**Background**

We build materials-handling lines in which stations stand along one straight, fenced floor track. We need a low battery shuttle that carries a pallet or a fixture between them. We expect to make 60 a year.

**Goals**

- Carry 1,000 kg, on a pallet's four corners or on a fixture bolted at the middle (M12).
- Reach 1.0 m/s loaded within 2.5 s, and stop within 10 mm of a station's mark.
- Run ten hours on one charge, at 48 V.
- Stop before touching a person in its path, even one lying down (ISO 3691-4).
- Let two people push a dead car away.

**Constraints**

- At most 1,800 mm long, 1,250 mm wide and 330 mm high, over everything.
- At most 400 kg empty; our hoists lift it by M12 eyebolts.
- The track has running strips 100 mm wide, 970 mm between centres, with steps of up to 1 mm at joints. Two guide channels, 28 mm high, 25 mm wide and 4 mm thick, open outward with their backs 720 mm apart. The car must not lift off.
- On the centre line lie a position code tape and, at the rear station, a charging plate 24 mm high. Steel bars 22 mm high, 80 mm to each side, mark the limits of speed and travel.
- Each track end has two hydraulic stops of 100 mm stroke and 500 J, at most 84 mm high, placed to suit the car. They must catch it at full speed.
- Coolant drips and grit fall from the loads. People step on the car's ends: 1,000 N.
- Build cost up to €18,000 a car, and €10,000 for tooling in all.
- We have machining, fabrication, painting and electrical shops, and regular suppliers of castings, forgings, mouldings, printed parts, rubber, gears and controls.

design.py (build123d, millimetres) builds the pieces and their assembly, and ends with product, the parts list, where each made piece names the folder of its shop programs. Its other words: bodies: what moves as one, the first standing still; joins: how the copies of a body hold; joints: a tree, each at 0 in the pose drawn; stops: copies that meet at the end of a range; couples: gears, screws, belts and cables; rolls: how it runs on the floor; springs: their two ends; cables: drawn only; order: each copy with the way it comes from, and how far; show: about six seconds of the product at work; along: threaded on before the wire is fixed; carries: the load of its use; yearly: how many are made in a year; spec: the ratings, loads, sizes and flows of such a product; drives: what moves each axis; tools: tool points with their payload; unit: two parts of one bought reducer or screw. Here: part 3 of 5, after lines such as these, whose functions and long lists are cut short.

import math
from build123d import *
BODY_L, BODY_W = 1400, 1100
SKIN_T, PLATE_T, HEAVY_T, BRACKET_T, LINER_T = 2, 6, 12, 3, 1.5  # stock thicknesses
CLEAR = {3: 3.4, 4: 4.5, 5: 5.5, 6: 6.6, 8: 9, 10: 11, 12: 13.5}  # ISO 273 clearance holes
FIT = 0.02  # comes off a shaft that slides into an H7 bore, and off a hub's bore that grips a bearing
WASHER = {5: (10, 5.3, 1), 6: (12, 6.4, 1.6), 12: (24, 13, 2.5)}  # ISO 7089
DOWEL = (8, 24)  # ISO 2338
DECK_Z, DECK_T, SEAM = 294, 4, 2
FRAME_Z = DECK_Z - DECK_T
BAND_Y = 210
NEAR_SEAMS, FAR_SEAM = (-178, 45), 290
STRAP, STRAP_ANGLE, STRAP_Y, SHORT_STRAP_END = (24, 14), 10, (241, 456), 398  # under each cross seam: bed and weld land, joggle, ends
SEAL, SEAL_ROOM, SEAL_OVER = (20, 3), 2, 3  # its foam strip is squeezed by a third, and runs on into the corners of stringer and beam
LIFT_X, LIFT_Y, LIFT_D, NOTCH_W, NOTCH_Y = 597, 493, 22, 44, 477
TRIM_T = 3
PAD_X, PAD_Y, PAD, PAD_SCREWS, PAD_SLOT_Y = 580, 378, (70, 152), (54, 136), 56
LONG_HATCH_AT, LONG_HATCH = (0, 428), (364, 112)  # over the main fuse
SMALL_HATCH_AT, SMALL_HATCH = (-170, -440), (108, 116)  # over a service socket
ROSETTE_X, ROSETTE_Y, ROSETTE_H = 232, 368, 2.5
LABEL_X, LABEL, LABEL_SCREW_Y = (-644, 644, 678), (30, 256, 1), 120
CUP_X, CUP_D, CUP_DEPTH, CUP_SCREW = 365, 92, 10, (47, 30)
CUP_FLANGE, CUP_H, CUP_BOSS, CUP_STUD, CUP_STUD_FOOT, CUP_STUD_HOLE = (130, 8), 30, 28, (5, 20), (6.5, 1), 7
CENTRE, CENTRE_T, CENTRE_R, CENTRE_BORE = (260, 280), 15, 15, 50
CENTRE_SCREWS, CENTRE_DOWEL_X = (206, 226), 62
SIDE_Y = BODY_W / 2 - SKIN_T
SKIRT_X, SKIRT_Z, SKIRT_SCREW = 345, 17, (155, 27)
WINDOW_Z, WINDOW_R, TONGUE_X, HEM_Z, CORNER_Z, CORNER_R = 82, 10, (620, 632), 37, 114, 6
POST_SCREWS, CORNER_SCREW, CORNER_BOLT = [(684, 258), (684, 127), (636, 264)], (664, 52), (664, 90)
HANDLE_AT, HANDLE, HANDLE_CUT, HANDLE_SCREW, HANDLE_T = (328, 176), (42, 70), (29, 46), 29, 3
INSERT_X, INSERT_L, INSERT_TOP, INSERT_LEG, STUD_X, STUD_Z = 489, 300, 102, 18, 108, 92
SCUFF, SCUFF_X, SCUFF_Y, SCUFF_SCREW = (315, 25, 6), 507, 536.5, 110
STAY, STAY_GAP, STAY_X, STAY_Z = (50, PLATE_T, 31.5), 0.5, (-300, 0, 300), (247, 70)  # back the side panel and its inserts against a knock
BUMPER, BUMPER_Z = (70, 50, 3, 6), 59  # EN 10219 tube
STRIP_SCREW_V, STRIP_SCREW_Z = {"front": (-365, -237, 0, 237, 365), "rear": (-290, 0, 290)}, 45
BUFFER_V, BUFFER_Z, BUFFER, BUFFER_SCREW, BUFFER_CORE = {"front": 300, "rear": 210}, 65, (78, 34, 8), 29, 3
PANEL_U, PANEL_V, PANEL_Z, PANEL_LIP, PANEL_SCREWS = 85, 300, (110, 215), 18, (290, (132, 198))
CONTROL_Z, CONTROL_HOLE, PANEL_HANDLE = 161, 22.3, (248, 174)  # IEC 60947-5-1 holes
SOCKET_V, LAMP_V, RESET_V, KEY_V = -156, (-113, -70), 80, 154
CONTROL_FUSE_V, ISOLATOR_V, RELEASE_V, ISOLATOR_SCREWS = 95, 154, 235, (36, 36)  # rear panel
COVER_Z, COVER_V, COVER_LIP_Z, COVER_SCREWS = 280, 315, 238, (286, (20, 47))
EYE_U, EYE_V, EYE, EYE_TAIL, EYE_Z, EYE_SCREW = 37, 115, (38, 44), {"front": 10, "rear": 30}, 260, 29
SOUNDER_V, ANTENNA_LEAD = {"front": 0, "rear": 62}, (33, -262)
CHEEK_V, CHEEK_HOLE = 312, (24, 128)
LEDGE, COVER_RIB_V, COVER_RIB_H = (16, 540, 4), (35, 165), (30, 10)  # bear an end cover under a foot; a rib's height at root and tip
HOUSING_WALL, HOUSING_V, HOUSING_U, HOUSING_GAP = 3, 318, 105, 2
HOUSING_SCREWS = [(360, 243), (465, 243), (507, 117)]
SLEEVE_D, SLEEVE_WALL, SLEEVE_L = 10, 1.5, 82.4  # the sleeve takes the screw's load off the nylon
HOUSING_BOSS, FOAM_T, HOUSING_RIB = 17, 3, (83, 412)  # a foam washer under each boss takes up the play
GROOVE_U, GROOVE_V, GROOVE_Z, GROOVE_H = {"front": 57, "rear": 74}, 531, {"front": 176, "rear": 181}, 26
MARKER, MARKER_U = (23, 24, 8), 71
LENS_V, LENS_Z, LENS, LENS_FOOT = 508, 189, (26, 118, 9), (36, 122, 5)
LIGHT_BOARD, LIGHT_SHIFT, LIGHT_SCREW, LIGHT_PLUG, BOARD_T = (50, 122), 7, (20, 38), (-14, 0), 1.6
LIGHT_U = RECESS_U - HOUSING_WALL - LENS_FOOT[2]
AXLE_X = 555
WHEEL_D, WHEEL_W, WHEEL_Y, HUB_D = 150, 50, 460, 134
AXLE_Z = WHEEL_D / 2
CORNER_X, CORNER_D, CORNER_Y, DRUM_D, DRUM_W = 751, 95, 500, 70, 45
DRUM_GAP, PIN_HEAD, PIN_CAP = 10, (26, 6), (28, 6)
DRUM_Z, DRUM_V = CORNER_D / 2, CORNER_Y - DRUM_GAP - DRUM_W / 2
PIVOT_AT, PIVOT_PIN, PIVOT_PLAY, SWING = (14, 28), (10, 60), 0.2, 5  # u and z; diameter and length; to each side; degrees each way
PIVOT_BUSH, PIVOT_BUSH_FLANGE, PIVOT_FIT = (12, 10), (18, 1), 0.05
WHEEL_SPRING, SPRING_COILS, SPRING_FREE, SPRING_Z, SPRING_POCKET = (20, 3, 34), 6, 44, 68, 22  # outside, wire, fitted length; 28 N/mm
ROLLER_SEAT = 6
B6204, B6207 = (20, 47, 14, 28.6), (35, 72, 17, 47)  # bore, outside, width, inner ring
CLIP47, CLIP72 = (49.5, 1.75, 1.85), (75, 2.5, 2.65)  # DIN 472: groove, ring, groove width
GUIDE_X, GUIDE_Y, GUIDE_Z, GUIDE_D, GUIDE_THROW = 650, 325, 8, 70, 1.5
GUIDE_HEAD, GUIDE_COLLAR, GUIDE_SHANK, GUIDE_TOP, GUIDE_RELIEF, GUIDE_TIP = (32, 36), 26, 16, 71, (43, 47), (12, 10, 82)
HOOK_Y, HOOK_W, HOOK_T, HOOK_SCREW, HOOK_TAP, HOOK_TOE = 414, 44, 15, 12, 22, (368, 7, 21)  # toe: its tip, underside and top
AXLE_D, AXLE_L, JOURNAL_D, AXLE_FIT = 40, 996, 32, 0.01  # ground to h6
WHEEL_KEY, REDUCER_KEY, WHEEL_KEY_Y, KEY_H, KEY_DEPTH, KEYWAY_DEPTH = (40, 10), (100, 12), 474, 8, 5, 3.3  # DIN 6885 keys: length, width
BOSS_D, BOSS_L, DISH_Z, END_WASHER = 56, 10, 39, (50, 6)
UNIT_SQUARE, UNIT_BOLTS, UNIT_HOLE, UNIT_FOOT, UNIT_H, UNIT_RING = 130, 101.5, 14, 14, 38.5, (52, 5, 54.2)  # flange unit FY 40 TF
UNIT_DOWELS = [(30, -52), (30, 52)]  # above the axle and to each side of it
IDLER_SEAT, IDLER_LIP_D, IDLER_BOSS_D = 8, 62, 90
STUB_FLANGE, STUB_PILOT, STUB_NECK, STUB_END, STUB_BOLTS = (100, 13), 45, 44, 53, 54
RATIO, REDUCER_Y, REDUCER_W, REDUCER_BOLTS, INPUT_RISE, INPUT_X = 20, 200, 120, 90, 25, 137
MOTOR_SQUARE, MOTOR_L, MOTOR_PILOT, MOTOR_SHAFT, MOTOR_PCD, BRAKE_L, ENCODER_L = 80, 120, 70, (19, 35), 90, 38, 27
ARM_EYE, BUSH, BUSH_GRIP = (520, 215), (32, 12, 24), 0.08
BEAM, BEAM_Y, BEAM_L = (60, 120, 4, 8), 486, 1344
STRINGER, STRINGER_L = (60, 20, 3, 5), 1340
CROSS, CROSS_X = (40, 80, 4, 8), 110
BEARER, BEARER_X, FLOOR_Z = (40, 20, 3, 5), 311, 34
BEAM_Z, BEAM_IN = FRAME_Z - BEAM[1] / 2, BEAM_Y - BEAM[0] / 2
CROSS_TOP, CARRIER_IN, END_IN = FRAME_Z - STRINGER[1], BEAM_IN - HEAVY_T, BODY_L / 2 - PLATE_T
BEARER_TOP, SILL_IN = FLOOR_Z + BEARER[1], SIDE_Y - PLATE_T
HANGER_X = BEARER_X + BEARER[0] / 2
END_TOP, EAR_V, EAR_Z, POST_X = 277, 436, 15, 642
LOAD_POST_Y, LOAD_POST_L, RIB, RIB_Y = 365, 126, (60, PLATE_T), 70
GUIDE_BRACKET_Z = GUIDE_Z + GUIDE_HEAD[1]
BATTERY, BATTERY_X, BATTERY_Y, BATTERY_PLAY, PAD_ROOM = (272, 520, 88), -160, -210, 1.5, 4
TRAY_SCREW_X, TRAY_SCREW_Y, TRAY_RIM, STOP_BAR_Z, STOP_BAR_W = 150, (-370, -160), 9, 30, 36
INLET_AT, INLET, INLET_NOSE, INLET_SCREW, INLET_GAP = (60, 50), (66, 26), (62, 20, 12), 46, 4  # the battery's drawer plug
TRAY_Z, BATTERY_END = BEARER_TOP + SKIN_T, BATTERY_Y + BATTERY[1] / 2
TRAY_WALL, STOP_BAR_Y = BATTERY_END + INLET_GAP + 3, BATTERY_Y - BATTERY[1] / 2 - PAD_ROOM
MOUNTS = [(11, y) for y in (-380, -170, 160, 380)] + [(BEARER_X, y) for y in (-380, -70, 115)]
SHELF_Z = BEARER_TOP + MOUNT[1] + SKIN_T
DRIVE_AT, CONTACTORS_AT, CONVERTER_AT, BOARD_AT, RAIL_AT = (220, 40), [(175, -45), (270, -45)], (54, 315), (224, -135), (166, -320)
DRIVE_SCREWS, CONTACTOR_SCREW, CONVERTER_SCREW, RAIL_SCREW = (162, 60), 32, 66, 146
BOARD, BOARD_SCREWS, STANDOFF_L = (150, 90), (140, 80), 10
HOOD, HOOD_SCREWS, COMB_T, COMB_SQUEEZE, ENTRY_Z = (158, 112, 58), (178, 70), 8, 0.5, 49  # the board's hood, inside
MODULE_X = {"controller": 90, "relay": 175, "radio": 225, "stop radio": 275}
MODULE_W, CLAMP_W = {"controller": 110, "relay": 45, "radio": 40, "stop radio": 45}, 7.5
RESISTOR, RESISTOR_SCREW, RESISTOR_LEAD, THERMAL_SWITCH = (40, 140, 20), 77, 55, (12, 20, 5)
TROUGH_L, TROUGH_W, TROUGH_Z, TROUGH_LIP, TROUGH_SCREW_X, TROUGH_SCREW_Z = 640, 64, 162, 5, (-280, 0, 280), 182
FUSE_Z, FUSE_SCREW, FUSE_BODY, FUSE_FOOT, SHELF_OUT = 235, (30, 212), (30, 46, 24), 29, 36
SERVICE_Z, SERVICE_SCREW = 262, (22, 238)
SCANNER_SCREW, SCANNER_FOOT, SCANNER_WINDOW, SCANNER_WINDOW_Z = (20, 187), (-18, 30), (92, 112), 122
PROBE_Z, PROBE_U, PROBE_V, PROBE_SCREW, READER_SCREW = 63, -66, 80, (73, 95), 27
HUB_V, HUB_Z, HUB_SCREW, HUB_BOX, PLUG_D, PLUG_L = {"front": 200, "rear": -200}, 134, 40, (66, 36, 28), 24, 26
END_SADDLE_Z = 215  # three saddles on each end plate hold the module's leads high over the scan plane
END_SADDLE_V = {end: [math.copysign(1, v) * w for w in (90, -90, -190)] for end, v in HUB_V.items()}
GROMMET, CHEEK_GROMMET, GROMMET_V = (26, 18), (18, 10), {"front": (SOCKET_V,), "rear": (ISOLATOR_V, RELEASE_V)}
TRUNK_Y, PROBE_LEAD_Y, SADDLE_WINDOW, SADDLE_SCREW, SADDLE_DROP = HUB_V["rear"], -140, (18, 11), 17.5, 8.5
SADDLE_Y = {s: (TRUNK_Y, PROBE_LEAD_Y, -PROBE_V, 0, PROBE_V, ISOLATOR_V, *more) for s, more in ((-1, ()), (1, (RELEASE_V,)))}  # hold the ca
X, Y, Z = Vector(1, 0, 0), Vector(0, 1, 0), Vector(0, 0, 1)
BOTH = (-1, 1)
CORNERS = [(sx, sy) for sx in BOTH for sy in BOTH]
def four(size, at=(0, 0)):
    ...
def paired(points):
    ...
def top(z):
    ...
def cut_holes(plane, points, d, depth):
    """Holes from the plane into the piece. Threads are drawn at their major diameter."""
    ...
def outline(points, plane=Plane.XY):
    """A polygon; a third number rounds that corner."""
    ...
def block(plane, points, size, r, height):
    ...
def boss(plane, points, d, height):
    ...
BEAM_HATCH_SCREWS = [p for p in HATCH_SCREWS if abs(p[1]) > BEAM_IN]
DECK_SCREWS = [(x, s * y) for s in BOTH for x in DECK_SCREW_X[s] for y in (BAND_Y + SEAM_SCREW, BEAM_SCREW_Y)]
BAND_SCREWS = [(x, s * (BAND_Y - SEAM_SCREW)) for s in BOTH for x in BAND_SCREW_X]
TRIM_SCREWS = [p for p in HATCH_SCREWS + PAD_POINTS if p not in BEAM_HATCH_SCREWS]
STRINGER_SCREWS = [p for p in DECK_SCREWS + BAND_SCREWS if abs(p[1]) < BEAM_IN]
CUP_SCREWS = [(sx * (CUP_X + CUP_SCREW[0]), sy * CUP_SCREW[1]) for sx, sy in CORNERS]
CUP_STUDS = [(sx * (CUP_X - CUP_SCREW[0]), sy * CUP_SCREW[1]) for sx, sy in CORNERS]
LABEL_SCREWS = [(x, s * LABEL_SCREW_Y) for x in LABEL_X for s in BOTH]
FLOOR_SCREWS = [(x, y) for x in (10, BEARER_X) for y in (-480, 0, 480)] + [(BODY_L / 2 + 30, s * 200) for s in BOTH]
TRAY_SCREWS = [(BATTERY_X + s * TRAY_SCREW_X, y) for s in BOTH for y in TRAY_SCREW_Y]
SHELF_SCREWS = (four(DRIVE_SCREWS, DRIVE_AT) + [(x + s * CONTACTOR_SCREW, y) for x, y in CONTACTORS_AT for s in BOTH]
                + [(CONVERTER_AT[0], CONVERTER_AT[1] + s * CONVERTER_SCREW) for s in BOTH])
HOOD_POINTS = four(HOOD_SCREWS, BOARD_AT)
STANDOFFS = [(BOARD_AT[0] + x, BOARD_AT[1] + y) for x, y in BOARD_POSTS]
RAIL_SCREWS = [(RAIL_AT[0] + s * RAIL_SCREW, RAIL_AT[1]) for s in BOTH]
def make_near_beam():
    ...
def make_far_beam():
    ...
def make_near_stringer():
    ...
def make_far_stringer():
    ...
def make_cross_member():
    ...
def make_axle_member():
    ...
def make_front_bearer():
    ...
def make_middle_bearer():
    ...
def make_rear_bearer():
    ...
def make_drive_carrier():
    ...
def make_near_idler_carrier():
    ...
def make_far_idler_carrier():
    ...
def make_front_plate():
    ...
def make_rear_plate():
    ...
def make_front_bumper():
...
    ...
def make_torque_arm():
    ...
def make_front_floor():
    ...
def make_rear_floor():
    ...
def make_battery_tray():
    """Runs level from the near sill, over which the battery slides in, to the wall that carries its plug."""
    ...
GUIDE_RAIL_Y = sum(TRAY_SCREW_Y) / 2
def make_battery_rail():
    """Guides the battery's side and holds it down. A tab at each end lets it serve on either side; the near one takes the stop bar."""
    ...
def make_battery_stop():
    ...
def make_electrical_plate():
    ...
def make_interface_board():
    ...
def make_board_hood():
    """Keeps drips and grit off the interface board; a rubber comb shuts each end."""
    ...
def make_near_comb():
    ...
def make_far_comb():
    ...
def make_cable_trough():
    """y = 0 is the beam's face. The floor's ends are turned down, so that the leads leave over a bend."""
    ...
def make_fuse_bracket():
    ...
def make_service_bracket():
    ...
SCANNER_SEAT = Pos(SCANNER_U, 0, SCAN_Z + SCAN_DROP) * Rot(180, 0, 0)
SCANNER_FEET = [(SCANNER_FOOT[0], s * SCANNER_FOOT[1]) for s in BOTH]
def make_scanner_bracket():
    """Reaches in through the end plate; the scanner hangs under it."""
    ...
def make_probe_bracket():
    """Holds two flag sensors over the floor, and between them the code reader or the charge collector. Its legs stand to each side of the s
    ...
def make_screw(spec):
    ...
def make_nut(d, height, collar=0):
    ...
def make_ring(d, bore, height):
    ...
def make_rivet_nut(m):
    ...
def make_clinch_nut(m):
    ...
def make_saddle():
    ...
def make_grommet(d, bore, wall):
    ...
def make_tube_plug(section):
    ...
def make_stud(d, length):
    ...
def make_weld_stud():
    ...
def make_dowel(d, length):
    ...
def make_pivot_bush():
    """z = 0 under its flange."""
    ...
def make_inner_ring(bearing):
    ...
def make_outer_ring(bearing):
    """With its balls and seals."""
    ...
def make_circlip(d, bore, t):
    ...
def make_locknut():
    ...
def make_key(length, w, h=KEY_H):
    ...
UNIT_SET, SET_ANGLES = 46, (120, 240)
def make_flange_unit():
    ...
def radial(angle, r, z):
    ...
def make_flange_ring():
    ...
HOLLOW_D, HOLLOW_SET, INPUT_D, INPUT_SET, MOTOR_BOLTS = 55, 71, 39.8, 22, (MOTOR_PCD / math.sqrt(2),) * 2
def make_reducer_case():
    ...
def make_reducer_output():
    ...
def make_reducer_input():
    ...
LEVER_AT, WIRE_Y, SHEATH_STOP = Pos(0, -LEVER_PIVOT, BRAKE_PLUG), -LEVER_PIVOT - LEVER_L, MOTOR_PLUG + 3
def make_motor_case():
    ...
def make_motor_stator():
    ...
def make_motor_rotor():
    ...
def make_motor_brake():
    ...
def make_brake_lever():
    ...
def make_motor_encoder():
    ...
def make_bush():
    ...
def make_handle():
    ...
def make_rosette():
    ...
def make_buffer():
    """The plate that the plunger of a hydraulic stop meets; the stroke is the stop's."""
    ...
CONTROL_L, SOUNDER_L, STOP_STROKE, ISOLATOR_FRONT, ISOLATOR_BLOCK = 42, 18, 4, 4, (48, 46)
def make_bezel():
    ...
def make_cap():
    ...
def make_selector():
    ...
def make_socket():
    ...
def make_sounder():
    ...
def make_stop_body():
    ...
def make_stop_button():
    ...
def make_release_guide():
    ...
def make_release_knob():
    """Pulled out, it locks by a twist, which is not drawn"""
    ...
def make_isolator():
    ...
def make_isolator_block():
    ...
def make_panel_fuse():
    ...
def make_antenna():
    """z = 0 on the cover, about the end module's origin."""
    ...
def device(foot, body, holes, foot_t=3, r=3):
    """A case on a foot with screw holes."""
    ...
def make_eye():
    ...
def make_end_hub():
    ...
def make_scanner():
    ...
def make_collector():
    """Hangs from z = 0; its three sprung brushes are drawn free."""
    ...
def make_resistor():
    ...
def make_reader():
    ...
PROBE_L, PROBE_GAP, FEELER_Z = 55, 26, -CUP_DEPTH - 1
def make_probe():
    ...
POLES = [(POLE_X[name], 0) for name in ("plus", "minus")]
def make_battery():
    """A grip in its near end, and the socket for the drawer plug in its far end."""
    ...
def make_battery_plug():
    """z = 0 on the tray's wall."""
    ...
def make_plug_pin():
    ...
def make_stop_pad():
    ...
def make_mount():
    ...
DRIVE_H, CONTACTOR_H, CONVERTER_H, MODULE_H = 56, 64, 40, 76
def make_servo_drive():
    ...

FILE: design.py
def make_contactor():
    with BuildPart() as contactor:
        device((2 * CONTACTOR_SCREW + 14, 30), (46, 46, CONTACTOR_H - 8), paired([(CONTACTOR_SCREW, 0)]), r=22)
        boss(top(CONTACTOR_H - 8), paired([(11, 0)]), 12, 8)
    return contactor.part


def make_converter():
    with BuildPart() as converter:
        device((70, 2 * CONVERTER_SCREW + 12), (70, 118, CONVERTER_H - 8), [(0, s * CONVERTER_SCREW) for s in BOTH])
        block(top(CONVERTER_H - 8), [(0, 48), (0, -48)], (44, 12), 1, 8)
        block(top(CONVERTER_H - 8), [(x, 0) for x in range(-28, 29, 14)], (3, 70), 1, 7)
    return converter.part


def make_fuse_holder():
    with BuildPart() as holder:
        device((26, 2 * FUSE_FOOT + 12), FUSE_BODY, [(0, s * FUSE_FOOT) for s in BOTH])
    return holder.part


def make_din_rail():
    """EN 60715, 35 x 7.5."""
    half = [(13.5, 0), (13.5, 6.5), (17.5, 6.5), (17.5, 7.5), (12.5, 7.5), (12.5, 1)]
    with BuildPart() as rail:
        extrude(outline(half + [(-y, z) for y, z in half[::-1]], Plane.YZ), RAIL_SCREW + 10, both=True)
        cut_holes(top(1), paired([(RAIL_SCREW, 0)]), CLEAR[4], 1)
    return rail.part


def on_rail(width, shape):
    """A case that clips over the rail's lips; shape is half of what stands above them."""
    half = [(17.5, 7.5), (17.5, 6.5), (15.5, 6.5), (15.5, 4), *shape]
    with BuildPart() as case:
        extrude(outline(half + [(-y, z) for y, z in half[::-1]], Plane.YZ), width / 2, both=True)
    return case.part


def make_module(name):
    return on_rail(MODULE_W[name], [(45, 4), (45, MODULE_H - 16), (28, MODULE_H - 16), (28, MODULE_H)])


def make_end_clamp():
    return on_rail(CLAMP_W, [(23, 4), (23, 22), (14, 30)])


# ---------------------------------------------------------------- places


def spot(point, way=Z, x=None):
    return Plane(point, x_dir=x, z_dir=way).location


def upright(x, y, along, z=0):
    """For a plate that is drawn with its height along y."""
    return spot((x, y, z), along.cross(Z), along)


def on_top(points, z):
    return [Pos(x, y, z) for x, y in points]


def on_face(u, points, way=X):
    return [spot((u, v, z), way, Y) for v, z in points]


def within(frames, places):
    return [frame * place for frame in frames for place in places]


FRONT, REAR = Location((-BODY_L / 2, 0, 0), (0, 0, 180)), Pos(BODY_L / 2, 0, 0)
ENDS = {"front": FRONT, "rear": REAR}
both_ends = lambda places: [ENDS[end] * place for end in ENDS for place in (places(end) if callable(places) else places)]
SIDES = [upright(0, s * SIDE_Y, -s * X) for s in BOTH]
DECK = Pos(0, 0, FRAME_Z)
DRIVE_WHEELS, IDLERS = ([spot((sx * AXLE_X, s * WHEEL_Y, AXLE_Z), s * Y, Z) for s in BOTH] for sx in (1, -1))
CORNER_WHEELS = [spot((-CORNER_X, s * CORNER_Y, DRUM_Z), s * Y, X) for s in BOTH]
ROLLERS = [spot((sx * GUIDE_X, sy * GUIDE_Y, GUIDE_Z), Z, sx * X) for sx, sy in CORNERS]
SMALL_WHEELS = CORNER_WHEELS + ROLLERS
AXLE = spot((AXLE_X, 0, AXLE_Z), Y, Z)
FLANGE_UNITS = [spot((AXLE_X, s * CARRIER_IN, AXLE_Z), -s * Y, Z) for s in BOTH]
REDUCER, HOLLOW = Pos(AXLE_X, REDUCER_Y, AXLE_Z), AXLE * Pos(0, 0, REDUCER_Y)
MOTOR = spot((AXLE_X - INPUT_X, REDUCER_Y, AXLE_Z + INPUT_RISE), X, Z)
ARM_Y = REDUCER_Y - REDUCER_W / 2
BUSH_Y = ARM_Y - HEAVY_T / 2 - BUSH[2] / 2
GUIDE_RAILS = [spot((BATTERY_X, GUIDE_RAIL_Y, TRAY_Z), Z, s * X) for s in BOTH]
STOP_BAR = spot((BATTERY_X, STOP_BAR_Y, TRAY_Z + STOP_BAR_Z), -Y, X)
BATTERY_PLUG = spot((BATTERY_X + INLET_AT[0], TRAY_WALL, TRAY_Z + INLET_AT[1]), -Y, X)
COMBS = [upright(BOARD_AT[0], BOARD_AT[1] + s * (HOOD[1] / 2 - 1 - COMB_T / 2), X, SHELF_Z) for s in BOTH]
BRAKING_RESISTOR = spot((PAD_X - CROSS[0] / 2, 0, CROSS_TOP - CROSS[1] / 2), -X, Z)
BOARD_Z = SHELF_Z - SKIN_T + STANDOFF_L
TROUGHS = [spot((0, s * BEAM_IN, 0), Z, -s * X) for s in BOTH]
FUSE_SHELF, SERVICE_SHELF = spot((0, BEAM_IN, 0), Z, -Y), spot((SMALL_HATCH_AT[0], -BEAM_IN, 0), Z, Y)
PROBE_SHELVES = both_ends([spot((-PLATE_T, 0, 0), Z, -X)])
CUPS = [spot((s * CUP_X, 0, DECK_Z), Z, s * X) for s in BOTH]
FLOORS = [spot((0, 0, FLOOR_Z - LINER_T), Z, s * X) for s in BOTH]
INSERTS = within(SIDES, [Pos(s * INSERT_X, 0, -SKIN_T) for s in BOTH])
STUDS = within(SIDES, [spot((x, z, SKIN_T), -Z) for x, z in paired([(INSERT_X + s * STUD_X, STUD_Z) for s in BOTH])])
HANDLES = within(SIDES, on_top(paired([HANDLE_AT]), SKIN_T)) + within([FRONT], on_face(PANEL_U, paired([PANEL_HANDLE])))
LIGHTS = both_ends([spot((LIGHT_U, s * LENS_V, LENS_Z), X, s * Y) for s in BOTH])
LIGHT_BOARDS = within(LIGHTS, [Pos(-LIGHT_SHIFT, 0, -BOARD_T)])
BUFFERS = both_ends(lambda end: on_face(BUMPER[0], paired([(BUFFER_V[end], BUFFER_Z)])))

HOOKS = [upright(sx * GUIDE_X, sy * HOOK_Y, sy * Y) for sx, sy in CORNERS]
EYES = both_ends(on_face(0, paired([(EYE_V, EYE_Z)])))
HUBS = both_ends(lambda end: on_face(0, [(HUB_V[end], HUB_Z)]))
SCANNERS = both_ends([SCANNER_SEAT])
READER, CHARGE_COLLECTOR = FRONT * Pos(PROBE_U, 0, PROBE_Z), REAR * Pos(PROBE_U, 0, PROBE_Z - BRACKET_T)
PROBES = both_ends([Pos(PROBE_U, s * PROBE_V, 0) for s in BOTH])
FEELERS = within(CUPS, [spot((0, 0, FEELER_Z), -Z)])
control = lambda end, v: end * on_face(PANEL_U, [(v, CONTROL_Z)])[0]
STOPS, LAMPS = [control(end, 0) for end in ENDS.values()], [control(FRONT, v) for v in LAMP_V]
SERVICE_PORT, FUSE = SERVICE_SHELF * Pos(SHELF_OUT, 0, SERVICE_Z), FUSE_SHELF * Pos(SHELF_OUT, 0, FUSE_Z)
RESET, SOCKETS = control(FRONT, RESET_V), [control(FRONT, SOCKET_V), SERVICE_PORT]
SELECTOR, ISOLATOR, RELEASE, CONTROL_FUSE = control(FRONT, KEY_V), *[control(REAR, v) for v in (ISOLATOR_V, RELEASE_V, CONTROL_FUSE_V)]
SOUNDERS = both_ends(lambda end: [Pos(EYE_U, SOUNDER_V[end], COVER_Z)])
RING_NUTS = (within([STOPS[0], *LAMPS, RESET, SOCKETS[0], SELECTOR, STOPS[1], RELEASE, *SOUNDERS, CONTROL_FUSE], [spot((0, 0, -SKIN_T), -Z)])
             + [SERVICE_PORT * spot((0, 0, -BRACKET_T), -Z)])
under = lambda points, z: [spot((x, y, z), -Z) for x, y in points]
SLEEVES = both_ends(on_face(0, paired(HOUSING_SCREWS)))
PIN_CAPS = within(CORNER_WHEELS, under([(0, 0)], PIN_FOOT)) + within(ROLLERS, under([(0, 0)], ROLLER_SEAT))
cover_screws = [(u, s * COVER_SCREWS[0]) for s in BOTH for u in COVER_SCREWS[1]]
lift = lambda frames, z: within(frames, [Pos(0, 0, z)])
STAY_Y = SIDE_Y - SKIN_T - STAY_GAP - PLATE_T / 2
STAYS = ([spot((x, s * (SIDE_Y - STAY_GAP - STAY[2]), STAY_Z[0]), s * Y, X) for x in STAY_X for s in BOTH]
         + [spot((sx * (HANGER_X + PLATE_T), sy * STAY_Y, STAY_Z[1]), sx * X, Z) for sx, sy in CORNERS])
AXLE_SADDLES = [Pos(s * PAD_X, y, CROSS_TOP - CROSS[1]) for s in BOTH for y in SADDLE_Y[s]]
SADDLES = AXLE_SADDLES + both_ends(lambda end: [spot((0, v, END_SADDLE_Z), -X, -Y) for v in END_SADDLE_V[end]])
COVER_RIBS = [upright(0, s * v, X, COVER_Z - SKIN_T) for s in BOTH for v in COVER_RIB_V]
STRAPS = [spot((x, side * sum(STRAP_Y) / 2, FRAME_Z), Z, -math.copysign(1, x) * X) for x, side in ((NEAR_SEAMS[1], -1), (-FAR_SEAM, 1), (FAR_SEAM, 1))]
SHORT_STRAP = Pos(NEAR_SEAMS[0], -STRAP_Y[0] - SHORT_STRAP_L / 2, FRAME_Z)
CLAMP_X = [MODULE_X[name] + s * (MODULE_W[name] + CLAMP_W) / 2 for name, s in [("controller", -1), *[(name, 1) for name in MODULE_X]]]
WHEEL_BRACKETS = [upright(-CORNER_X, s * DRUM_V, X, DRUM_Z) for s in BOTH]
PIVOTS = within(WHEEL_BRACKETS, [Pos(*DRUM_PIVOT)])
PIVOT_BUSHES = within(PIVOTS, [spot(Z * s * DRUM_W / 2, s * Z) for s in BOTH])
LUG_OFF = DRUM_W / 2 + PIVOT_BUSH_FLANGE[1] + PIVOT_PLAY + PLATE_T / 2
PIVOT_LUGS = within(PIVOTS, [Pos(Z * s * LUG_OFF) for s in BOTH])
PIVOT_PINS = [pivot * spot(Z * s * (LUG_OFF + PLATE_T / 2), s * Z) for pivot, s in zip(PIVOTS, BOTH)]  # knurls inboard
WHEEL_SPRINGS = [spot((-BODY_L / 2, s * DRUM_V, SPRING_Z), -X) for s in BOTH]
BEARING_DOWELS, CUP_WASHERS = within(FLANGE_UNITS, under(UNIT_DOWELS, DOWEL[1] - HEAVY_T)), under(CUP_STUDS, FRAME_Z - CUP_FLANGE[1])
UNIT_WASHERS, BUSH_WASHER = within(FLANGE_UNITS, on_top(four((UNIT_BOLTS, UNIT_BOLTS)), UNIT_FOOT)), spot((ARM_EYE[0], BUSH_Y + BUSH[2], ARM_EYE[1]), Y)

# Screws by their job: standard, finish, places. Those in metal that have no locknut go in with medium thread lock.
BLACK, BRIGHT = "blackened steel", "zinc steel"
SCREWS = {
    "Deck screw": ("ISO10642 M4x12", BLACK, on_top(DECK_SCREWS + BAND_SCREWS, DECK_Z)),
    "Trim screw": ("ISO10642 M4x8", BRIGHT, on_top(TRIM_SCREWS, DECK_Z + TRIM_T)),
    "Hatch screw": ("ISO10642 M4x12", BRIGHT, on_top(BEAM_HATCH_SCREWS, DECK_Z + TRIM_T)),
    "Cup screw": ("ISO10642 M4x12", BRIGHT, on_top(CUP_SCREWS, DECK_Z)),
    "Rosette screw": ("ISO10642 M6x16", BRIGHT, on_top(paired([(ROSETTE_X, ROSETTE_Y)]), DECK_Z + ROSETTE_H)),
    "Label screw": ("ISO7380 M3x6", BRIGHT, on_top(LABEL_SCREWS, DECK_Z + LABEL[2])),
    "Centre screw": ("ISO10642 M10x25", BRIGHT, on_top(four(CENTRE_SCREWS), CROSS_TOP + HEAVY_T + CENTRE_T)),
    "Side screw": ("ISO7380 M5x10", BRIGHT, within(SIDES, on_top(paired(POST_SCREWS), SKIN_T))),
    "Skirt screw": ("ISO7380 M5x10", BLACK, within(SIDES, on_top(paired([CORNER_SCREW, SKIRT_SCREW]), SKIN_T))),
    "Corner screw": ("ISO7380 M8x12", BLACK, within(SIDES, on_top(paired([CORNER_BOLT]), SKIN_T))),
    "Handle screw": ("ISO10642 M3x8", BRIGHT, within(HANDLES, on_top([(0, s * HANDLE_SCREW) for s in BOTH], HANDLE_T))),
    "Scuff screw": ("ISO7380 M4x8", BRIGHT, within(INSERTS, [spot((s * SCUFF_SCREW, HEM_Z + SKIN_T, SCUFF_Y - SIDE_Y + SKIN_T), Y) for s in BOTH])),
    "Cover screw": ("ISO7380 M4x8", BRIGHT, within([FRONT], on_top(cover_screws[2:], COVER_Z)) + within([REAR], on_top(cover_screws, COVER_Z))),
    "Antenna screw": ("ISO7380 M4x12", BRIGHT, within([FRONT], on_top(cover_screws[:2], COVER_Z + 3))),
    "Panel screw": ("ISO7380 M4x8", BLACK, both_ends(on_face(PANEL_U, paired([(PANEL_SCREWS[0], z) for z in PANEL_SCREWS[1]])))),
    "Strip screw": ("ISO7380 M4x10", BLACK, both_ends(lambda end: on_face(BUMPER[0] + SKIN_T, [(v, STRIP_SCREW_Z) for v in STRIP_SCREW_V[end]]))),
    "Buffer screw": ("ISO7380 M5x12", BRIGHT, within(BUFFERS, on_top(paired([(BUFFER_SCREW, 0)]), BUFFER_CORE))),
    "Isolator screw": ("ISO7380 M4x12", BLACK, within([ISOLATOR], on_top(four(ISOLATOR_SCREWS), ISOLATOR_FRONT))),
    "Housing screw": ("ISO4762 M6x90", BLACK, within(SLEEVES, [Pos(0, 0, SLEEVE_L + WASHER[6][2])])),
    "Light screw": ("TAPPING 2.9x9.5", BRIGHT, within(LIGHT_BOARDS, under(LIGHT_HOLES, 0))),
    "Hook bolt": ("ISO4762 M8x30", BLACK, within(HOOKS, [spot((s * HOOK_SCREW, GUIDE_BRACKET_Z + HEAVY_T, 0), Y) for s in BOTH])),
    "Spring screw": ("ISO4762 M8x10", BLACK, WHEEL_SPRINGS),  # its head centres the spring
    "Pin screw": ("ISO10642 M8x20", BRIGHT, within(PIN_CAPS, [Pos(0, 0, PIN_CAP[1])])),
    "Stub screw": ("ISO4762 M10x25", BLACK, within(IDLERS, under(four((STUB_BOLTS, STUB_BOLTS)), STUB_FACE - STUB_FLANGE[1]))),
    "Bearing bolt": ("ISO4017 M12x30", BRIGHT, lift(UNIT_WASHERS, WASHER[12][2])),
    "Wheel screw": ("ISO4762 M12x30", BLACK, within(DRIVE_WHEELS, [Pos(0, 0, DISH_Z + END_WASHER[1])])),
    "Set screw": ("ISO4026 M8x8", BLACK, [frame * radial(angle, (AXLE_D - AXLE_FIT) / 2 + 8, z).location
                                          for frame, z in zip([*FLANGE_UNITS, HOLLOW], (UNIT_SET, UNIT_SET, HOLLOW_SET)) for angle in SET_ANGLES]
                  + [MOTOR * radial(90, (MOTOR_SHAFT[0] - FIT) / 2 + 8, INPUT_SET).location]),
    "Arm screw": ("ISO4762 M8x25", BLACK, [spot((x, ARM_Y - HEAVY_T, z), -Y) for x, z in four((REDUCER_BOLTS, REDUCER_BOLTS), (AXLE_X, AXLE_Z))]),
    "Bush bolt": ("ISO4762 M12x40", BLACK, lift([BUSH_WASHER], WASHER[12][2])),
    "Motor screw": ("ISO4762 M6x20", BLACK, within([MOTOR], under(four(MOTOR_BOLTS), -10))),
    "Floor screw": ("ISO7380 M5x12", BRIGHT, within(FLOORS, under(FLOOR_SCREWS, 0))),
    "Tray screw": ("ISO7380 M5x16", BRIGHT, on_top(TRAY_SCREWS, TRAY_Z + SKIN_T)),
    "Stop screw": ("ISO7380 M5x10", BRIGHT, within([STOP_BAR], on_top(paired([(TRAY_SCREW_X, 0)]), BRACKET_T))),
    "Plug screw": ("ISO7380 M4x8", BRIGHT, within([BATTERY_PLUG], on_top(paired([(INLET_SCREW, 0)]), 3))),
    "Hood screw": ("ISO7380 M4x8", BRIGHT, on_top(HOOD_POINTS, SHELF_Z + LINER_T)),
    "Resistor screw": ("ISO7380 M4x8", BRIGHT, within([BRAKING_RESISTOR], on_top([(0, s * RESISTOR_SCREW) for s in BOTH], 3))),
    "Mount screw": ("ISO7380 M5x8", BRIGHT, on_top(MOUNTS, SHELF_Z)),
    "Device screw": ("ISO7380 M4x8", BRIGHT, on_top(SHELF_SCREWS, SHELF_Z + 3) + on_top(RAIL_SCREWS, SHELF_Z + 1)),
    "Fuse screw": ("ISO7380 M4x8", BRIGHT, within([FUSE], on_top([(0, s * FUSE_FOOT) for s in BOTH], 3))),
    "Board screw": ("ISO7380 M3x6", BRIGHT, on_top(STANDOFFS, BOARD_Z + BOARD_T)),
    "Trough screw": ("ISO7380 M4x6", BRIGHT, within(TROUGHS, [spot((x, LINER_T, TROUGH_SCREW_Z), Y) for x in TROUGH_SCREW_X])),
    "Shelf screw": ("ISO7380 M4x8", BRIGHT, within([FUSE_SHELF], on_face(BRACKET_T, paired([FUSE_SCREW]))) + within([SERVICE_SHELF], on_face(BRACKET_T, paired([SERVICE_SCREW])))),
    "Saddle screw": ("ISO7380 M4x8", BRIGHT, within(SADDLES, under([(0, SADDLE_SCREW)], -3))),
    "Probe screw": ("ISO7380 M5x12", BRIGHT, both_ends(on_face(0, paired([PROBE_SCREW])))),
    "Reader screw": ("ISO7380 M4x8", BRIGHT, within([READER], under([(0, s * READER_SCREW) for s in BOTH], -BRACKET_T))),
    "Collector screw": ("ISO7380 M4x8", BRIGHT, within([CHARGE_COLLECTOR], on_top([(0, s * READER_SCREW) for s in BOTH], BRACKET_T))),
    "Scanner screw": ("ISO7380 M4x8", BRIGHT, within(SCANNERS, under(SCANNER_FEET, -BRACKET_T))),
    "Sensor screw": ("ISO7380 M4x8", BRIGHT, both_ends(on_face(BRACKET_T, paired([SCANNER_SCREW]))) + within(EYES, on_top(paired([(EYE_SCREW, 0)]), 3))
                     + within(HUBS, on_top(paired([(HUB_SCREW, 0)]), 3))),
}

# Nuts: sunk ones lie in the face that a screw comes to after so much work, backing ones behind all of it
sunk = lambda name, work: lift(SCREWS[name][2], -work)
backing = lambda name, work: within(SCREWS[name][2], under([(0, 0)], -work))
RIVET_NUTS = {4: on_top(STRINGER_SCREWS, FRAME_Z) + sunk("Strip screw", SKIN_T),
              5: on_top(TRAY_SCREWS + MOUNTS, BEARER_TOP) + sunk("Floor screw", LINER_T) + sunk("Buffer screw", BUFFER_CORE)}
CHEEK_NUTS = both_ends([place for s in BOTH for place in under([(u, s * COVER_SCREWS[0]) for u in COVER_SCREWS[1]], COVER_Z - SKIN_T - BRACKET_T)
                        + on_face(PANEL_U - SKIN_T - BRACKET_T, [(s * PANEL_SCREWS[0], z) for z in PANEL_SCREWS[1]], -X)])
DEVICE_NUTS, FUSE_NUTS = under(SHELF_SCREWS + RAIL_SCREWS + HOOD_POINTS, SHELF_Z - SKIN_T), backing("Fuse screw", 3 + BRACKET_T)
HANDLE_NUTS, PROBE_NUTS = backing("Handle screw", HANDLE_T + SKIN_T), backing("Probe screw", PLATE_T + BRACKET_T)
STOP_NUTS, PLUG_NUTS = backing("Stop screw", BRACKET_T + SKIN_T), backing("Plug screw", 3 + SKIN_T)


def copies(shape, places):
    return [place * shape for place in places]


def screws(name):
    spec, _, places = SCREWS[name]
    return copies(make_screw(spec), places)


if __name__ == "__main__":
    at_corners = lambda x, y, z=0: [Pos(sx * x, sy * y, z) for sx, sy in CORNERS]
    assembly = Compound(children=[
        Pos(0, -BEAM_Y, BEAM_Z) * make_near_beam(),  # Near beam-1
        Pos(0, BEAM_Y, BEAM_Z) * make_far_beam(),  # Far beam-1
        *copies(make_cross_member(), on_top(paired([(CROSS_X, 0)]), CROSS_TOP - CROSS[1] / 2)),  # Cross member
        *copies(make_axle_member(), on_top(paired([(PAD_X, 0)]), CROSS_TOP - CROSS[1] / 2)),  # Axle member
        upright(-AXLE_X, HEAVY_T / 2 - BEAM_IN, -X, AXLE_Z) * make_near_idler_carrier(),  # Near idler carrier-1
        upright(-AXLE_X, BEAM_IN - HEAVY_T / 2, -X, AXLE_Z) * make_far_idler_carrier(),  # Far idler carrier-1
        *copies(make_drive_carrier(), [upright(AXLE_X, s * (BEAM_IN - HEAVY_T / 2), X, AXLE_Z) for s in BOTH]),  # Drive carrier
        Pos(0, -BAND_Y, CROSS_TOP + STRINGER[1] / 2) * make_near_stringer(),  # Near stringer-1
        Pos(0, BAND_Y, CROSS_TOP + STRINGER[1] / 2) * make_far_stringer(),  # Far stringer-1
        *copies(make_tube_plug(STRINGER), [spot((sx * STRINGER_L / 2, sy * BAND_Y, CROSS_TOP + STRINGER[1] / 2), sx * X, Y) for sx, sy in CORNERS]),  # Tube plug
        Pos(0, 0, CROSS_TOP) * make_seat(),  # Seat-1
        *copies(make_seat_rib(), [Pos(0, s * RIB_Y, CROSS_TOP) for s in BOTH]),  # Seat rib
        *copies(make_load_post(), at_corners(PAD_X, LOAD_POST_Y, CROSS_TOP + BEARER[1] / 2)),  # Load post
        *copies(make_tube_plug(BEARER), [spot((sx * PAD_X, sy * LOAD_POST_Y + s * LOAD_POST_L / 2, CROSS_TOP + BEARER[1] / 2), s * Y, X) for s in BOTH for sx, sy in CORNERS]),  # Post plug
        *copies(make_lifting_bush(), at_corners(LIFT_X, LIFT_Y, FRAME_Z)),  # Lifting bush
        upright(ARM_EYE[0], BUSH_Y - HEAVY_T / 2, X, ARM_EYE[1]) * make_torque_lug(),  # Torque lug-1
        *copies(make_hanger(), [upright(sx * (HANGER_X + PLATE_T / 2), sy * BEAM_Y, sy * Y) for sx, sy in CORNERS]),  # Hanger
        *copies(make_sill(), [upright(0, s * (SILL_IN + PLATE_T / 2), X) for s in BOTH]),  # Sill
        Pos(-BEARER_X, 0, FLOOR_Z + BEARER[1] / 2) * make_front_bearer(),  # Front bearer-1
        Pos(0, 0, FLOOR_Z + BEARER[1] / 2) * make_middle_bearer(),  # Middle bearer-1
        Pos(BEARER_X, 0, FLOOR_Z + BEARER[1] / 2) * make_rear_bearer(),  # Rear bearer-1
        *copies(make_guide_bracket(), [spot((sx * (GUIDE_X + GUIDE_THROW), sy * GUIDE_Y, GUIDE_BRACKET_Z + HEAVY_T / 2), sx * sy * Z, sx * X) for sx, sy in CORNERS]),  # Guide bracket
        FRONT * make_front_plate(),  # Front plate-1
        REAR * make_rear_plate(),  # Rear plate-1
        *copies(make_corner_post(), [upright(sx * END_IN, sy * (SILL_IN + PLATE_T / 2), sx * X) for sx, sy in CORNERS]),  # Corner post
        FRONT * Pos(BUMPER[0] / 2, 0, BUMPER_Z) * make_front_bumper(),  # Front bumper-1
        REAR * Pos(BUMPER[0] / 2, 0, BUMPER_Z) * make_rear_bumper(),  # Rear bumper-1
        *copies(make_left_cheek(), ENDS.values()),  # Left cheek
        *copies(make_right_cheek(), ENDS.values()),  # Right cheek
        *copies(make_front_cover_rib(), within([FRONT], COVER_RIBS)),  # Front cover rib
        *copies(make_rear_cover_rib(), within([REAR], COVER_RIBS)),  # Rear cover rib
        *copies(make_cover_ledge(), both_ends([Pos(LEDGE[0] / 2, 0, COVER_Z - SKIN_T - LEDGE[2] / 2)])),  # Cover ledge
        *copies(make_pivot_lug(), PIVOT_LUGS),  # Pivot lug
        *copies(make_side_stay(), STAYS),  # Side stay
        *copies(make_corner_stay(), [spot((sx * POST_X, sy * STAY_Y, STAY_Z[1]), -sx * X, Z) for sx, sy in CORNERS]),  # Corner stay
        *copies(make_clinch_nut(4), CHEEK_NUTS),  # Cheek nut
        *copies(make_rivet_nut(4), RIVET_NUTS[4]),  # Small rivet nut
        *copies(make_rivet_nut(5), RIVET_NUTS[5]),  # Large rivet nut

        AXLE * make_drive_axle(),  # Drive axle-1
        *copies(make_key(*WHEEL_KEY), [AXLE * spot((JOURNAL_D / 2 - KEY_DEPTH, 0, s * WHEEL_KEY_Y), X, Z) for s in BOTH]),  # Wheel key
        AXLE * spot((AXLE_D / 2 - KEY_DEPTH, 0, REDUCER_Y), X, Z) * make_key(*REDUCER_KEY),  # Reducer key-1
        *copies(make_drive_hub(), DRIVE_WHEELS),  # Drive hub
        *copies(make_drive_tread(), DRIVE_WHEELS),  # Drive tread
        *copies(make_end_washer(), lift(DRIVE_WHEELS, DISH_Z)),  # End washer
        *copies(make_flange_unit(), FLANGE_UNITS),  # Flange unit
        *copies(make_flange_ring(), FLANGE_UNITS),  # Flange unit ring
        *copies(make_ring(*WASHER[12]), UNIT_WASHERS),  # Bearing washer
        *copies(make_dowel(*DOWEL), BEARING_DOWELS),  # Bearing dowel
        REDUCER * make_reducer_case(),  # Reducer case-1
        HOLLOW * make_reducer_output(),  # Reducer output-1
        MOTOR * make_reducer_input(),  # Reducer input-1
        MOTOR * make_motor_case(),  # Motor case-1
        MOTOR * make_motor_stator(),  # Motor stator-1
        MOTOR * make_motor_rotor(),  # Motor rotor-1
        MOTOR * make_motor_brake(),  # Motor brake-1
        MOTOR * LEVER_AT * make_brake_lever(),  # Brake lever-1
        MOTOR * make_motor_encoder(),  # Motor encoder-1
        MOTOR * spot((MOTOR_SHAFT[0] / 2 - 3.5, 0, 20), X, Z) * make_key(25, 6, 6),  # Motor key-1
        upright(AXLE_X, ARM_Y, X, AXLE_Z) * make_torque_arm(),  # Torque arm-1
        spot((ARM_EYE[0], BUSH_Y, ARM_EYE[1]), Y) * make_bush(),  # Torque bush-1
        BUSH_WASHER * make_ring(*WASHER[12]),  # Bush washer-1

        *copies(make_stub_axle(), IDLERS),  # Stub axle
        *copies(make_idler_hub(), IDLERS),  # Idler hub
        *copies(make_idler_tread(), IDLERS),  # Idler tread
        *copies(make_inner_ring(B6207), within(IDLERS, [Pos(0, 0, IDLER_SEAT + k * B6207[2]) for k in (0, 1)])),  # Idler inner ring
        *copies(make_outer_ring(B6207), within(IDLERS, [Pos(0, 0, IDLER_SEAT + k * B6207[2]) for k in (0, 1)])),  # Idler outer ring
        *copies(make_circlip(CLIP72[0], 66, CLIP72[1]), lift(IDLERS, STUB_NUT)),  # Idler circlip
        *copies(make_locknut(), lift(IDLERS, STUB_NUT)),  # Idler locknut
        *copies(make_wheel_bracket(), WHEEL_BRACKETS),  # Wheel bracket
        *copies(make_pivot_bush(), PIVOT_BUSHES),  # Pivot bush
        *copies(make_pivot_pin(), PIVOT_PINS),  # Pivot pin
        *copies(make_wheel_spring(), WHEEL_SPRINGS),  # Wheel spring
        *copies(make_wheel_pin(), CORNER_WHEELS),  # Wheel pin
        *copies(make_wheel_spacer(), lift(CORNER_WHEELS, -DRUM_GAP)),  # Wheel spacer
        *copies(make_pin_cap(), PIN_CAPS),  # Pin cap
        *copies(make_corner_hub(), CORNER_WHEELS),  # Corner hub
        *copies(make_roller_hub(), ROLLERS),  # Roller hub
        *copies(make_corner_tread(), CORNER_WHEELS),  # Corner tread
        *copies(make_guide_tread(), ROLLERS),  # Guide tread
        *copies(make_inner_ring(B6204), lift(SMALL_WHEELS, ROLLER_SEAT)),  # Roller inner ring
        *copies(make_outer_ring(B6204), lift(SMALL_WHEELS, ROLLER_SEAT)),  # Roller outer ring
        *copies(make_circlip(CLIP47[0], 42, CLIP47[1]), lift(SMALL_WHEELS, ROLLER_SEAT - CLIP47[1])),  # Roller circlip
        *copies(make_guide_pin(), ROLLERS),  # Guide pin
        *copies(make_nut(16, 14.8, 4.8), within(ROLLERS, [Pos(GUIDE_THROW, 0, GUIDE_HEAD[1] + HEAVY_T)])),  # Guide nut
        *copies(make_hook(), HOOKS),  # Hook

        Pos(BATTERY_X, 0, BEARER_TOP) * make_battery_tray(),  # Battery tray-1
        *copies(make_battery_rail(), GUIDE_RAILS),  # Battery rail
        *copies(make_clinch_nut(5), STOP_NUTS),  # Stop nut
        *copies(make_clinch_nut(4), PLUG_NUTS),  # Plug nut
        BATTERY_PLUG * make_battery_plug(),  # Battery plug-1
        *copies(make_plug_pin(), within([BATTERY_PLUG], on_top(POLES, 0))),  # Plug pin
        Pos(BATTERY_X, BATTERY_Y, TRAY_Z) * make_battery(),  # Battery-1
        STOP_BAR * make_battery_stop(),  # Battery stop-1
        STOP_BAR * make_stop_pad(),  # Stop pad-1
        *copies(make_mount(), on_top(MOUNTS, BEARER_TOP)),  # Rubber mount
        Pos(0, 0, SHELF_Z - SKIN_T) * make_electrical_plate(),  # Electrical plate-1

        *copies(make_ring(4.2, 3, STANDOFF_L), on_top(STANDOFFS, SHELF_Z - SKIN_T)),  # Standoff
        *copies(make_clinch_nut(4), DEVICE_NUTS),  # Device nut
        Pos(*BOARD_AT, BOARD_Z) * make_interface_board(),  # Interface board-1
        COMBS[0] * make_near_comb(),  # Near comb-1
        COMBS[1] * make_far_comb(),  # Far comb-1
        Pos(*BOARD_AT, SHELF_Z) * make_board_hood(),  # Board hood-1
        Pos(*DRIVE_AT, SHELF_Z) * make_servo_drive(),  # Servo drive-1
        BRAKING_RESISTOR * make_resistor(),  # Braking resistor-1
        *copies(make_contactor(), on_top(CONTACTORS_AT, SHELF_Z)),  # Contactor
        Pos(*CONVERTER_AT, SHELF_Z) * make_converter(),  # Converter-1
        Pos(*RAIL_AT, SHELF_Z) * make_din_rail(),  # DIN rail-1
        Pos(MODULE_X["controller"], RAIL_AT[1], SHELF_Z) * make_module("controller"),  # Controller-1
        Pos(MODULE_X["relay"], RAIL_AT[1], SHELF_Z) * make_module("relay"),  # Safety relay-1
        Pos(MODULE_X["radio"], RAIL_AT[1], SHELF_Z) * make_module("radio"),  # Radio client-1
        Pos(MODULE_X["stop radio"], RAIL_AT[1], SHELF_Z) * make_module("stop radio"),  # Radio stop receiver-1
        *copies(make_end_clamp(), on_top([(x, RAIL_AT[1]) for x in CLAMP_X], SHELF_Z)),  # End clamp
        *copies(make_saddle(), SADDLES),  # Cable saddle
        *copies(make_cable_trough(), TROUGHS),  # Cable trough
        FUSE_SHELF * make_fuse_bracket(),  # Fuse bracket-1
        *copies(make_clinch_nut(4), FUSE_NUTS),  # Fuse nut
        FUSE * make_fuse_holder(),  # Main fuse-1
        ISOLATOR * make_isolator(),  # Isolator-1
        ISOLATOR * make_isolator_block(),  # Isolator block-1
        CONTROL_FUSE * make_panel_fuse(),  # Control fuse-1
        SERVICE_SHELF * make_service_bracket(),  # Service bracket-1
        *copies(make_probe_bracket(), PROBE_SHELVES),  # Probe bracket
        *copies(make_clinch_nut(5), PROBE_NUTS),  # Probe nut
        *copies(make_probe(), lift(PROBES, PROBE_GAP)),  # Flag sensor
        *copies(make_probe(), FEELERS),  # Load sensor
        *copies(make_nut(12, 6), lift(PROBES, PROBE_Z) + within(PROBES, under([(0, 0)], PROBE_Z - BRACKET_T)) + within(CUPS, under([(0, 0)], -CUP_H))),  # Sensor nut
        READER * make_reader(),  # Code reader-1
        CHARGE_COLLECTOR * make_collector(),  # Charge collector-1
        *copies(make_scanner_bracket(), ENDS.values()),  # Scanner bracket
        *copies(make_scanner(), SCANNERS),  # Scanner
        *copies(make_eye(), EYES),  # Pallet sensor
        *copies(make_end_hub(), HUBS),  # End distributor
        *copies(make_grommet(*GROMMET, PLATE_T), both_ends(lambda end: on_face(0, [(v, CONTROL_Z) for v in GROMMET_V[end]], -X))),  # Grommet
        *copies(make_grommet(*CHEEK_GROMMET, BRACKET_T), both_ends([spot((CHEEK_HOLE[0], s * CHEEK_V, CHEEK_HOLE[1]), -s * Y) for s in BOTH])),  # Cheek grommet

        FRONT * make_control_panel(),  # Control panel-1
        REAR * make_rear_panel(),  # Rear panel-1
        *copies(make_stop_body(), STOPS),  # Stop switch
        *copies(make_stop_button(), STOPS),  # Stop button
        *copies(make_bezel(), LAMPS),  # Lamp
        *copies(make_cap(), LAMPS),  # Lamp lens
        RESET * make_bezel(),  # Push button-1
        RESET * make_cap(),  # Button cap-1
        *copies(make_socket(), SOCKETS),  # Service socket
        SELECTOR * make_selector(),  # Mode selector-1
        RELEASE * make_release_guide(),  # Release guide-1
        RELEASE * make_release_knob(),  # Release knob-1
        *copies(make_sounder(), SOUNDERS),  # Sounder
        *copies(make_ring(28, 22, 6), RING_NUTS),  # Ring nut
        FRONT * make_front_cover(),  # Front cover-1
        REAR * make_rear_cover(),  # Rear cover-1
        FRONT * Pos(0, 0, COVER_Z) * make_antenna(),  # Antenna-1
        FRONT * Pos(BUMPER[0], 0, 0) * make_front_strip(),  # Front strip-1
        REAR * Pos(BUMPER[0], 0, 0) * make_rear_strip(),  # Rear strip-1
        *copies(make_buffer(), BUFFERS),  # Buffer
        FRONT * make_front_far_housing(),  # Front far housing-1
        FRONT * make_front_near_housing(),  # Front near housing-1
        REAR * make_rear_near_housing(),  # Rear near housing-1
        REAR * make_rear_far_housing(),  # Rear far housing-1
        *copies(make_housing_sleeve(), SLEEVES),  # Housing sleeve
        *copies(make_ring(*WASHER[6]), lift(SLEEVES, SLEEVE_L)),  # Housing washer
        *copies(make_ring(HOUSING_BOSS, SLEEVE_D + 0.4, FOAM_T), lift(SLEEVES, HOUSING_GAP - FOAM_T)),  # Foam washer
        *copies(make_lens(), LIGHTS),  # Lens
        *copies(make_light_board(), LIGHT_BOARDS),  # Light board
        *copies(make_marker(), [FRONT * spot((MARKER_U, s * GROOVE_V, GROOVE_Z["front"]), s * Y, X) for s in BOTH]),  # Marker

        FLOORS[0] * make_front_floor(),  # Front floor-1
        FLOORS[1] * make_rear_floor(),  # Rear floor-1
        *copies(make_side_panel(), SIDES),  # Side panel
        *copies(make_side_insert(), INSERTS),  # Side insert
        *copies(make_scuff_strip(), within(SIDES, [spot((s * SCUFF_X, HEM_Z - SCUFF[2] / 2, SCUFF_Y - SIDE_Y), Y, s * X) for s in BOTH])),  # Scuff strip
        *copies(make_corner_insert(), within(SIDES, [spot((s * CORNER_INSERT_AT[0], CORNER_INSERT_AT[1], SKIN_T / 2), s * Z, s * X) for s in BOTH])),  # Corner insert
        *copies(make_stud(4, 10), STUDS),  # Insert stud
        *copies(make_nut(4, 3.2, 1.8), lift(STUDS, 2 * SKIN_T)),  # Insert nut
        *copies(make_handle(), HANDLES),  # Handle
        *copies(make_clinch_nut(3), HANDLE_NUTS),  # Handle nut

        DECK * make_centre_deck(),  # Centre deck-1
        DECK * make_near_front_deck(),  # Near front deck-1
        DECK * make_near_middle_deck(),  # Near middle deck-1
        DECK * make_near_rear_deck(),  # Near rear deck-1
        DECK * make_far_front_deck(),  # Far front deck-1
        DECK * make_far_middle_deck(),  # Far middle deck-1
        DECK * make_far_rear_deck(),  # Far rear deck-1
        *copies(make_seam_strap(), STRAPS),  # Seam strap
        SHORT_STRAP * make_short_seam_strap(),  # Short seam strap-1
        *copies(make_seam_seal(STRAP_L), lift(STRAPS, -SEAL_ROOM)),  # Seam seal
        SHORT_STRAP * Pos(0, 0, -SEAL_ROOM) * make_seam_seal(SHORT_STRAP_L),  # Short seam seal-1
        Pos(0, 0, CROSS_TOP + HEAVY_T) * make_centre_plate(),  # Centre plate-1
        Pos(0, 0, FRAME_Z) * make_centre_seal(),  # Centre seal-1
        *copies(make_load_pad(), at_corners(PAD_X, PAD_Y, DECK_Z)),  # Load pad
        Pos(*LONG_HATCH_AT, DECK_Z) * make_long_hatch(),  # Long hatch-1
        Pos(*SMALL_HATCH_AT, DECK_Z) * make_small_hatch(),  # Small hatch-1
        Pos(0, ROSETTE_Y, FRAME_Z) * make_stiffener(),  # Stiffener-1
        *copies(make_rosette(), on_top(paired([(ROSETTE_X, ROSETTE_Y)]), DECK_Z)),  # Rosette
        *copies(make_label_plate(), on_top([(x, 0) for x in LABEL_X], DECK_Z)),  # Label plate
        *copies(make_sensor_cup(), CUPS),  # Sensor cup
        *copies(make_weld_stud(), under(CUP_STUDS, FRAME_Z)),  # Cup stud
        *copies(make_ring(*WASHER[5]), CUP_WASHERS),  # Cup washer
        *copies(make_nut(5, 4.7, 1.5), lift(CUP_WASHERS, WASHER[5][2])),  # Cup nut

        *screws("Deck screw"),  # Deck screw
        *screws("Trim screw"),  # Trim screw
        *screws("Hatch screw"),  # Hatch screw
        *screws("Cup screw"),  # Cup screw
        *screws("Rosette screw"),  # Rosette screw
        *screws("Label screw"),  # Label screw
        *screws("Centre screw"),  # Centre screw
        *screws("Side screw"),  # Side screw
        *screws("Skirt screw"),  # Skirt screw
        *screws("Corner screw"),  # Corner screw
        *screws("Handle screw"),  # Handle screw
        *screws("Scuff screw"),  # Scuff screw
        *screws("Cover screw"),  # Cover screw
        *screws("Antenna screw"),  # Antenna screw
        *screws("Panel screw"),  # Panel screw
        *screws("Strip screw"),  # Strip screw
        *screws("Buffer screw"),  # Buffer screw
        *screws("Isolator screw"),  # Isolator screw
        *screws("Housing screw"),  # Housing screw
        *screws("Light screw"),  # Light screw
        *screws("Hook bolt"),  # Hook bolt
        *screws("Spring screw"),  # Spring screw
        *screws("Pin screw"),  # Pin screw
        *screws("Stub screw"),  # Stub screw
        *screws("Bearing bolt"),  # Bearing bolt
        *screws("Wheel screw"),  # Wheel screw
        *screws("Set screw"),  # Set screw
        *screws("Arm screw"),  # Arm screw
        *screws("Bush bolt"),  # Bush bolt
        *screws("Motor screw"),  # Motor screw
        *screws("Floor screw"),  # Floor screw
        *screws("Tray screw"),  # Tray screw
        *screws("Stop screw"),  # Stop screw
        *screws("Plug screw"),  # Plug screw
        *screws("Hood screw"),  # Hood screw
        *screws("Resistor screw"),  # Resistor screw
        *screws("Mount screw"),  # Mount screw
        *screws("Device screw"),  # Device screw
        *screws("Fuse screw"),  # Fuse screw
        *screws("Board screw"),  # Board screw
        *screws("Trough screw"),  # Trough screw
        *screws("Shelf screw"),  # Shelf screw
        *screws("Saddle screw"),  # Saddle screw
        *screws("Probe screw"),  # Probe screw
        *screws("Reader screw"),  # Reader screw
        *screws("Collector screw"),  # Collector screw
        *screws("Scanner screw"),  # Scanner screw
        *screws("Sensor screw"),  # Sensor screw
    ])

# ---------------------------------------------------------------- product

S235, S355, DC01, DX51D, C45 = "mild steel S235", "structural steel S355", "steel DC01", "galvanised steel DX51D", "steel C45"
FRAME_PAINT, DECK_PAINT, YELLOW, GALVANISED = "#1e1e21 paint", "#38383b paint", "#f2c00c paint", "zinc steel"
DARK, GREY, STEEL = "#1c1c1e plastic", "#8d9296 plastic", "stainless steel"


def made(material, finish, *names, **more):
    return {name: {"folder": name.lower().replace(" ", "_"), "material": material, "finish": finish, **more} for name in names}


def bought(what, finish, material, grams, **more):
    return {"bought": what, "finish": finish, "material": material, "grams": grams, **more}


def thread(male, d, pitch, start, end):
    return {"male": male, "d": d, "pitch": pitch, "from": list(start), "to": list(end)}


def tapped(d, pitch, points, z0, z1):
    return [thread(False, d, pitch, (x, y, z0), (x, y, z1)) for x, y in points]


def set_threads(r, z, bore=AXLE_D, angles=SET_ANGLES):
    return [thread(False, 8, 1.25, radial(a, r, z).origin, radial(a, bore / 2, z).origin) for a in angles]


M22 = [thread(True, 22, 1, (0, 0, 0), (0, 0, -CONTROL_L))]
M12_PROBE = [thread(True, 12, 1, (0, 0, 0), (0, 0, PROBE_L - 5))]
MOTOR_NAME = "brushless servo motor 48 V 1 kW 3000 rpm 3.2 Nm, flange 80, with 24 V spring brake 5 Nm (1 kJ an emergency stop), monitored hand release and absolute safety encoder"
REDUCER_NAME = "hollow-shaft helical-bevel gear reducer 20:1, bore 40, 200 Nm, lip seals"
UNIT_NAME, STOP_NAME = "flange bearing unit FY 40 TF, sealed", "emergency stop switch 22 mm, 2 NC, 24 V 3 A, latching"
LAMP_NAME, BUTTON_NAME = "pilot lamp 22 mm, green LED 24 V 0.4 W", "push button switch 22 mm, 1 NO, 24 V 3 A"
ISOLATOR_NAME = "rotary isolator switch 48 V 63 A with auxiliary contact, lockable, four-hole mounting 36x36"
PLUG_NAME = "floating drawer plug 58 V 100 A, 2 power pins and 4 signal contacts"
RELEASE_NAME = "twist-lock pull knob for a Bowden cable, 22 mm panel mount"
WHEELS = {  # name, grams of centre and tread
    "Drive": ("drive wheel 150x50, 600 kg, cast polyurethane on a steel centre, bore 32 H7 with keyway", 2600, 210),
    "Idler": ("load wheel 150x50, 600 kg, cast polyurethane on a steel centre, bearing seat 72", 2570, 210),
    "Corner": ("wheel 95x25, 150 kg, cast polyurethane on a steel centre, bearing seat 47", 220, 120),
    "Guide": ("guide roller 70x25, 120 kg, cast polyurethane on a steel centre, bearing seat 47", 220, 30)}

pieces = {
    **made(S355, FRAME_PAINT, "Near beam", "Far beam", "Cross member", "Axle member", "Near stringer", "Far stringer", "Front bearer", "Middle bearer", "Rear bearer", "Front bumper", "Rear bumper", "Load post"),
    **made(S235, FRAME_PAINT, "Near idler carrier", "Far idler carrier", "Drive carrier", "Seat", "Seat rib", "Side stay", "Corner stay", "Lifting bush", "Torque lug", "Hanger", "Sill", "Guide bracket",
           "Front plate", "Rear plate", "Corner post", "Left cheek", "Right cheek", "Front cover rib", "Rear cover rib", "Cover ledge", "Pivot lug", "Hook", "Torque arm", "Stiffener"),
    **made(S235, DECK_PAINT, "Centre deck", "Near front deck", "Near middle deck", "Near rear deck", "Far front deck", "Far middle deck", "Far rear deck"),
    **made(DC01, DECK_PAINT, "Seam strap", "Short seam strap"),
    **made(DC01, "#2b2b2e paint", "Control panel", "Rear panel", "Front cover", "Rear cover", "Side insert", "Corner insert"),
    **made(DC01, YELLOW, "Side panel", "Front strip", "Rear strip", "Long hatch", "Small hatch"),
    **made(DX51D, GALVANISED, "Front floor", "Rear floor", "Battery tray", "Battery rail", "Battery stop", "Electrical plate", "Board hood", "Cable trough",
           "Fuse bracket", "Service bracket", "Probe bracket", "Scanner bracket"),
    **made(S235, "nickel", "Centre plate"),
    **made(S355, GALVANISED, "Housing sleeve"),
    **made("stainless steel 304", STEEL, "Load pad"),
    **made("aluminium 5052-H32", "aluminium", "Label plate"),
    **made("aluminium 6061-T6", "aluminium", "Scuff strip"),
    **made("aluminium 6061-T6", FRAME_PAINT, "Wheel bracket"),
    **made("acetal (POM)", "#303034 plastic", "Sensor cup", threads=tapped(12, 1, [(0, 0)], -CUP_H, -CUP_DEPTH)),
    **made("PA12", "#2b2b2e paint", "Front near housing", "Front far housing"),
    **made("PA12", YELLOW, "Rear near housing", "Rear far housing"),
    **made("acrylic", "#d8f8ff plastic", "Lens"),
    **made("acrylic", "#f7d000 plastic", "Marker"),
    **made("FR4", "green", "Interface board", "Light board"),
    **made("alloy steel 42CrMo4", "steel", "Drive axle"),
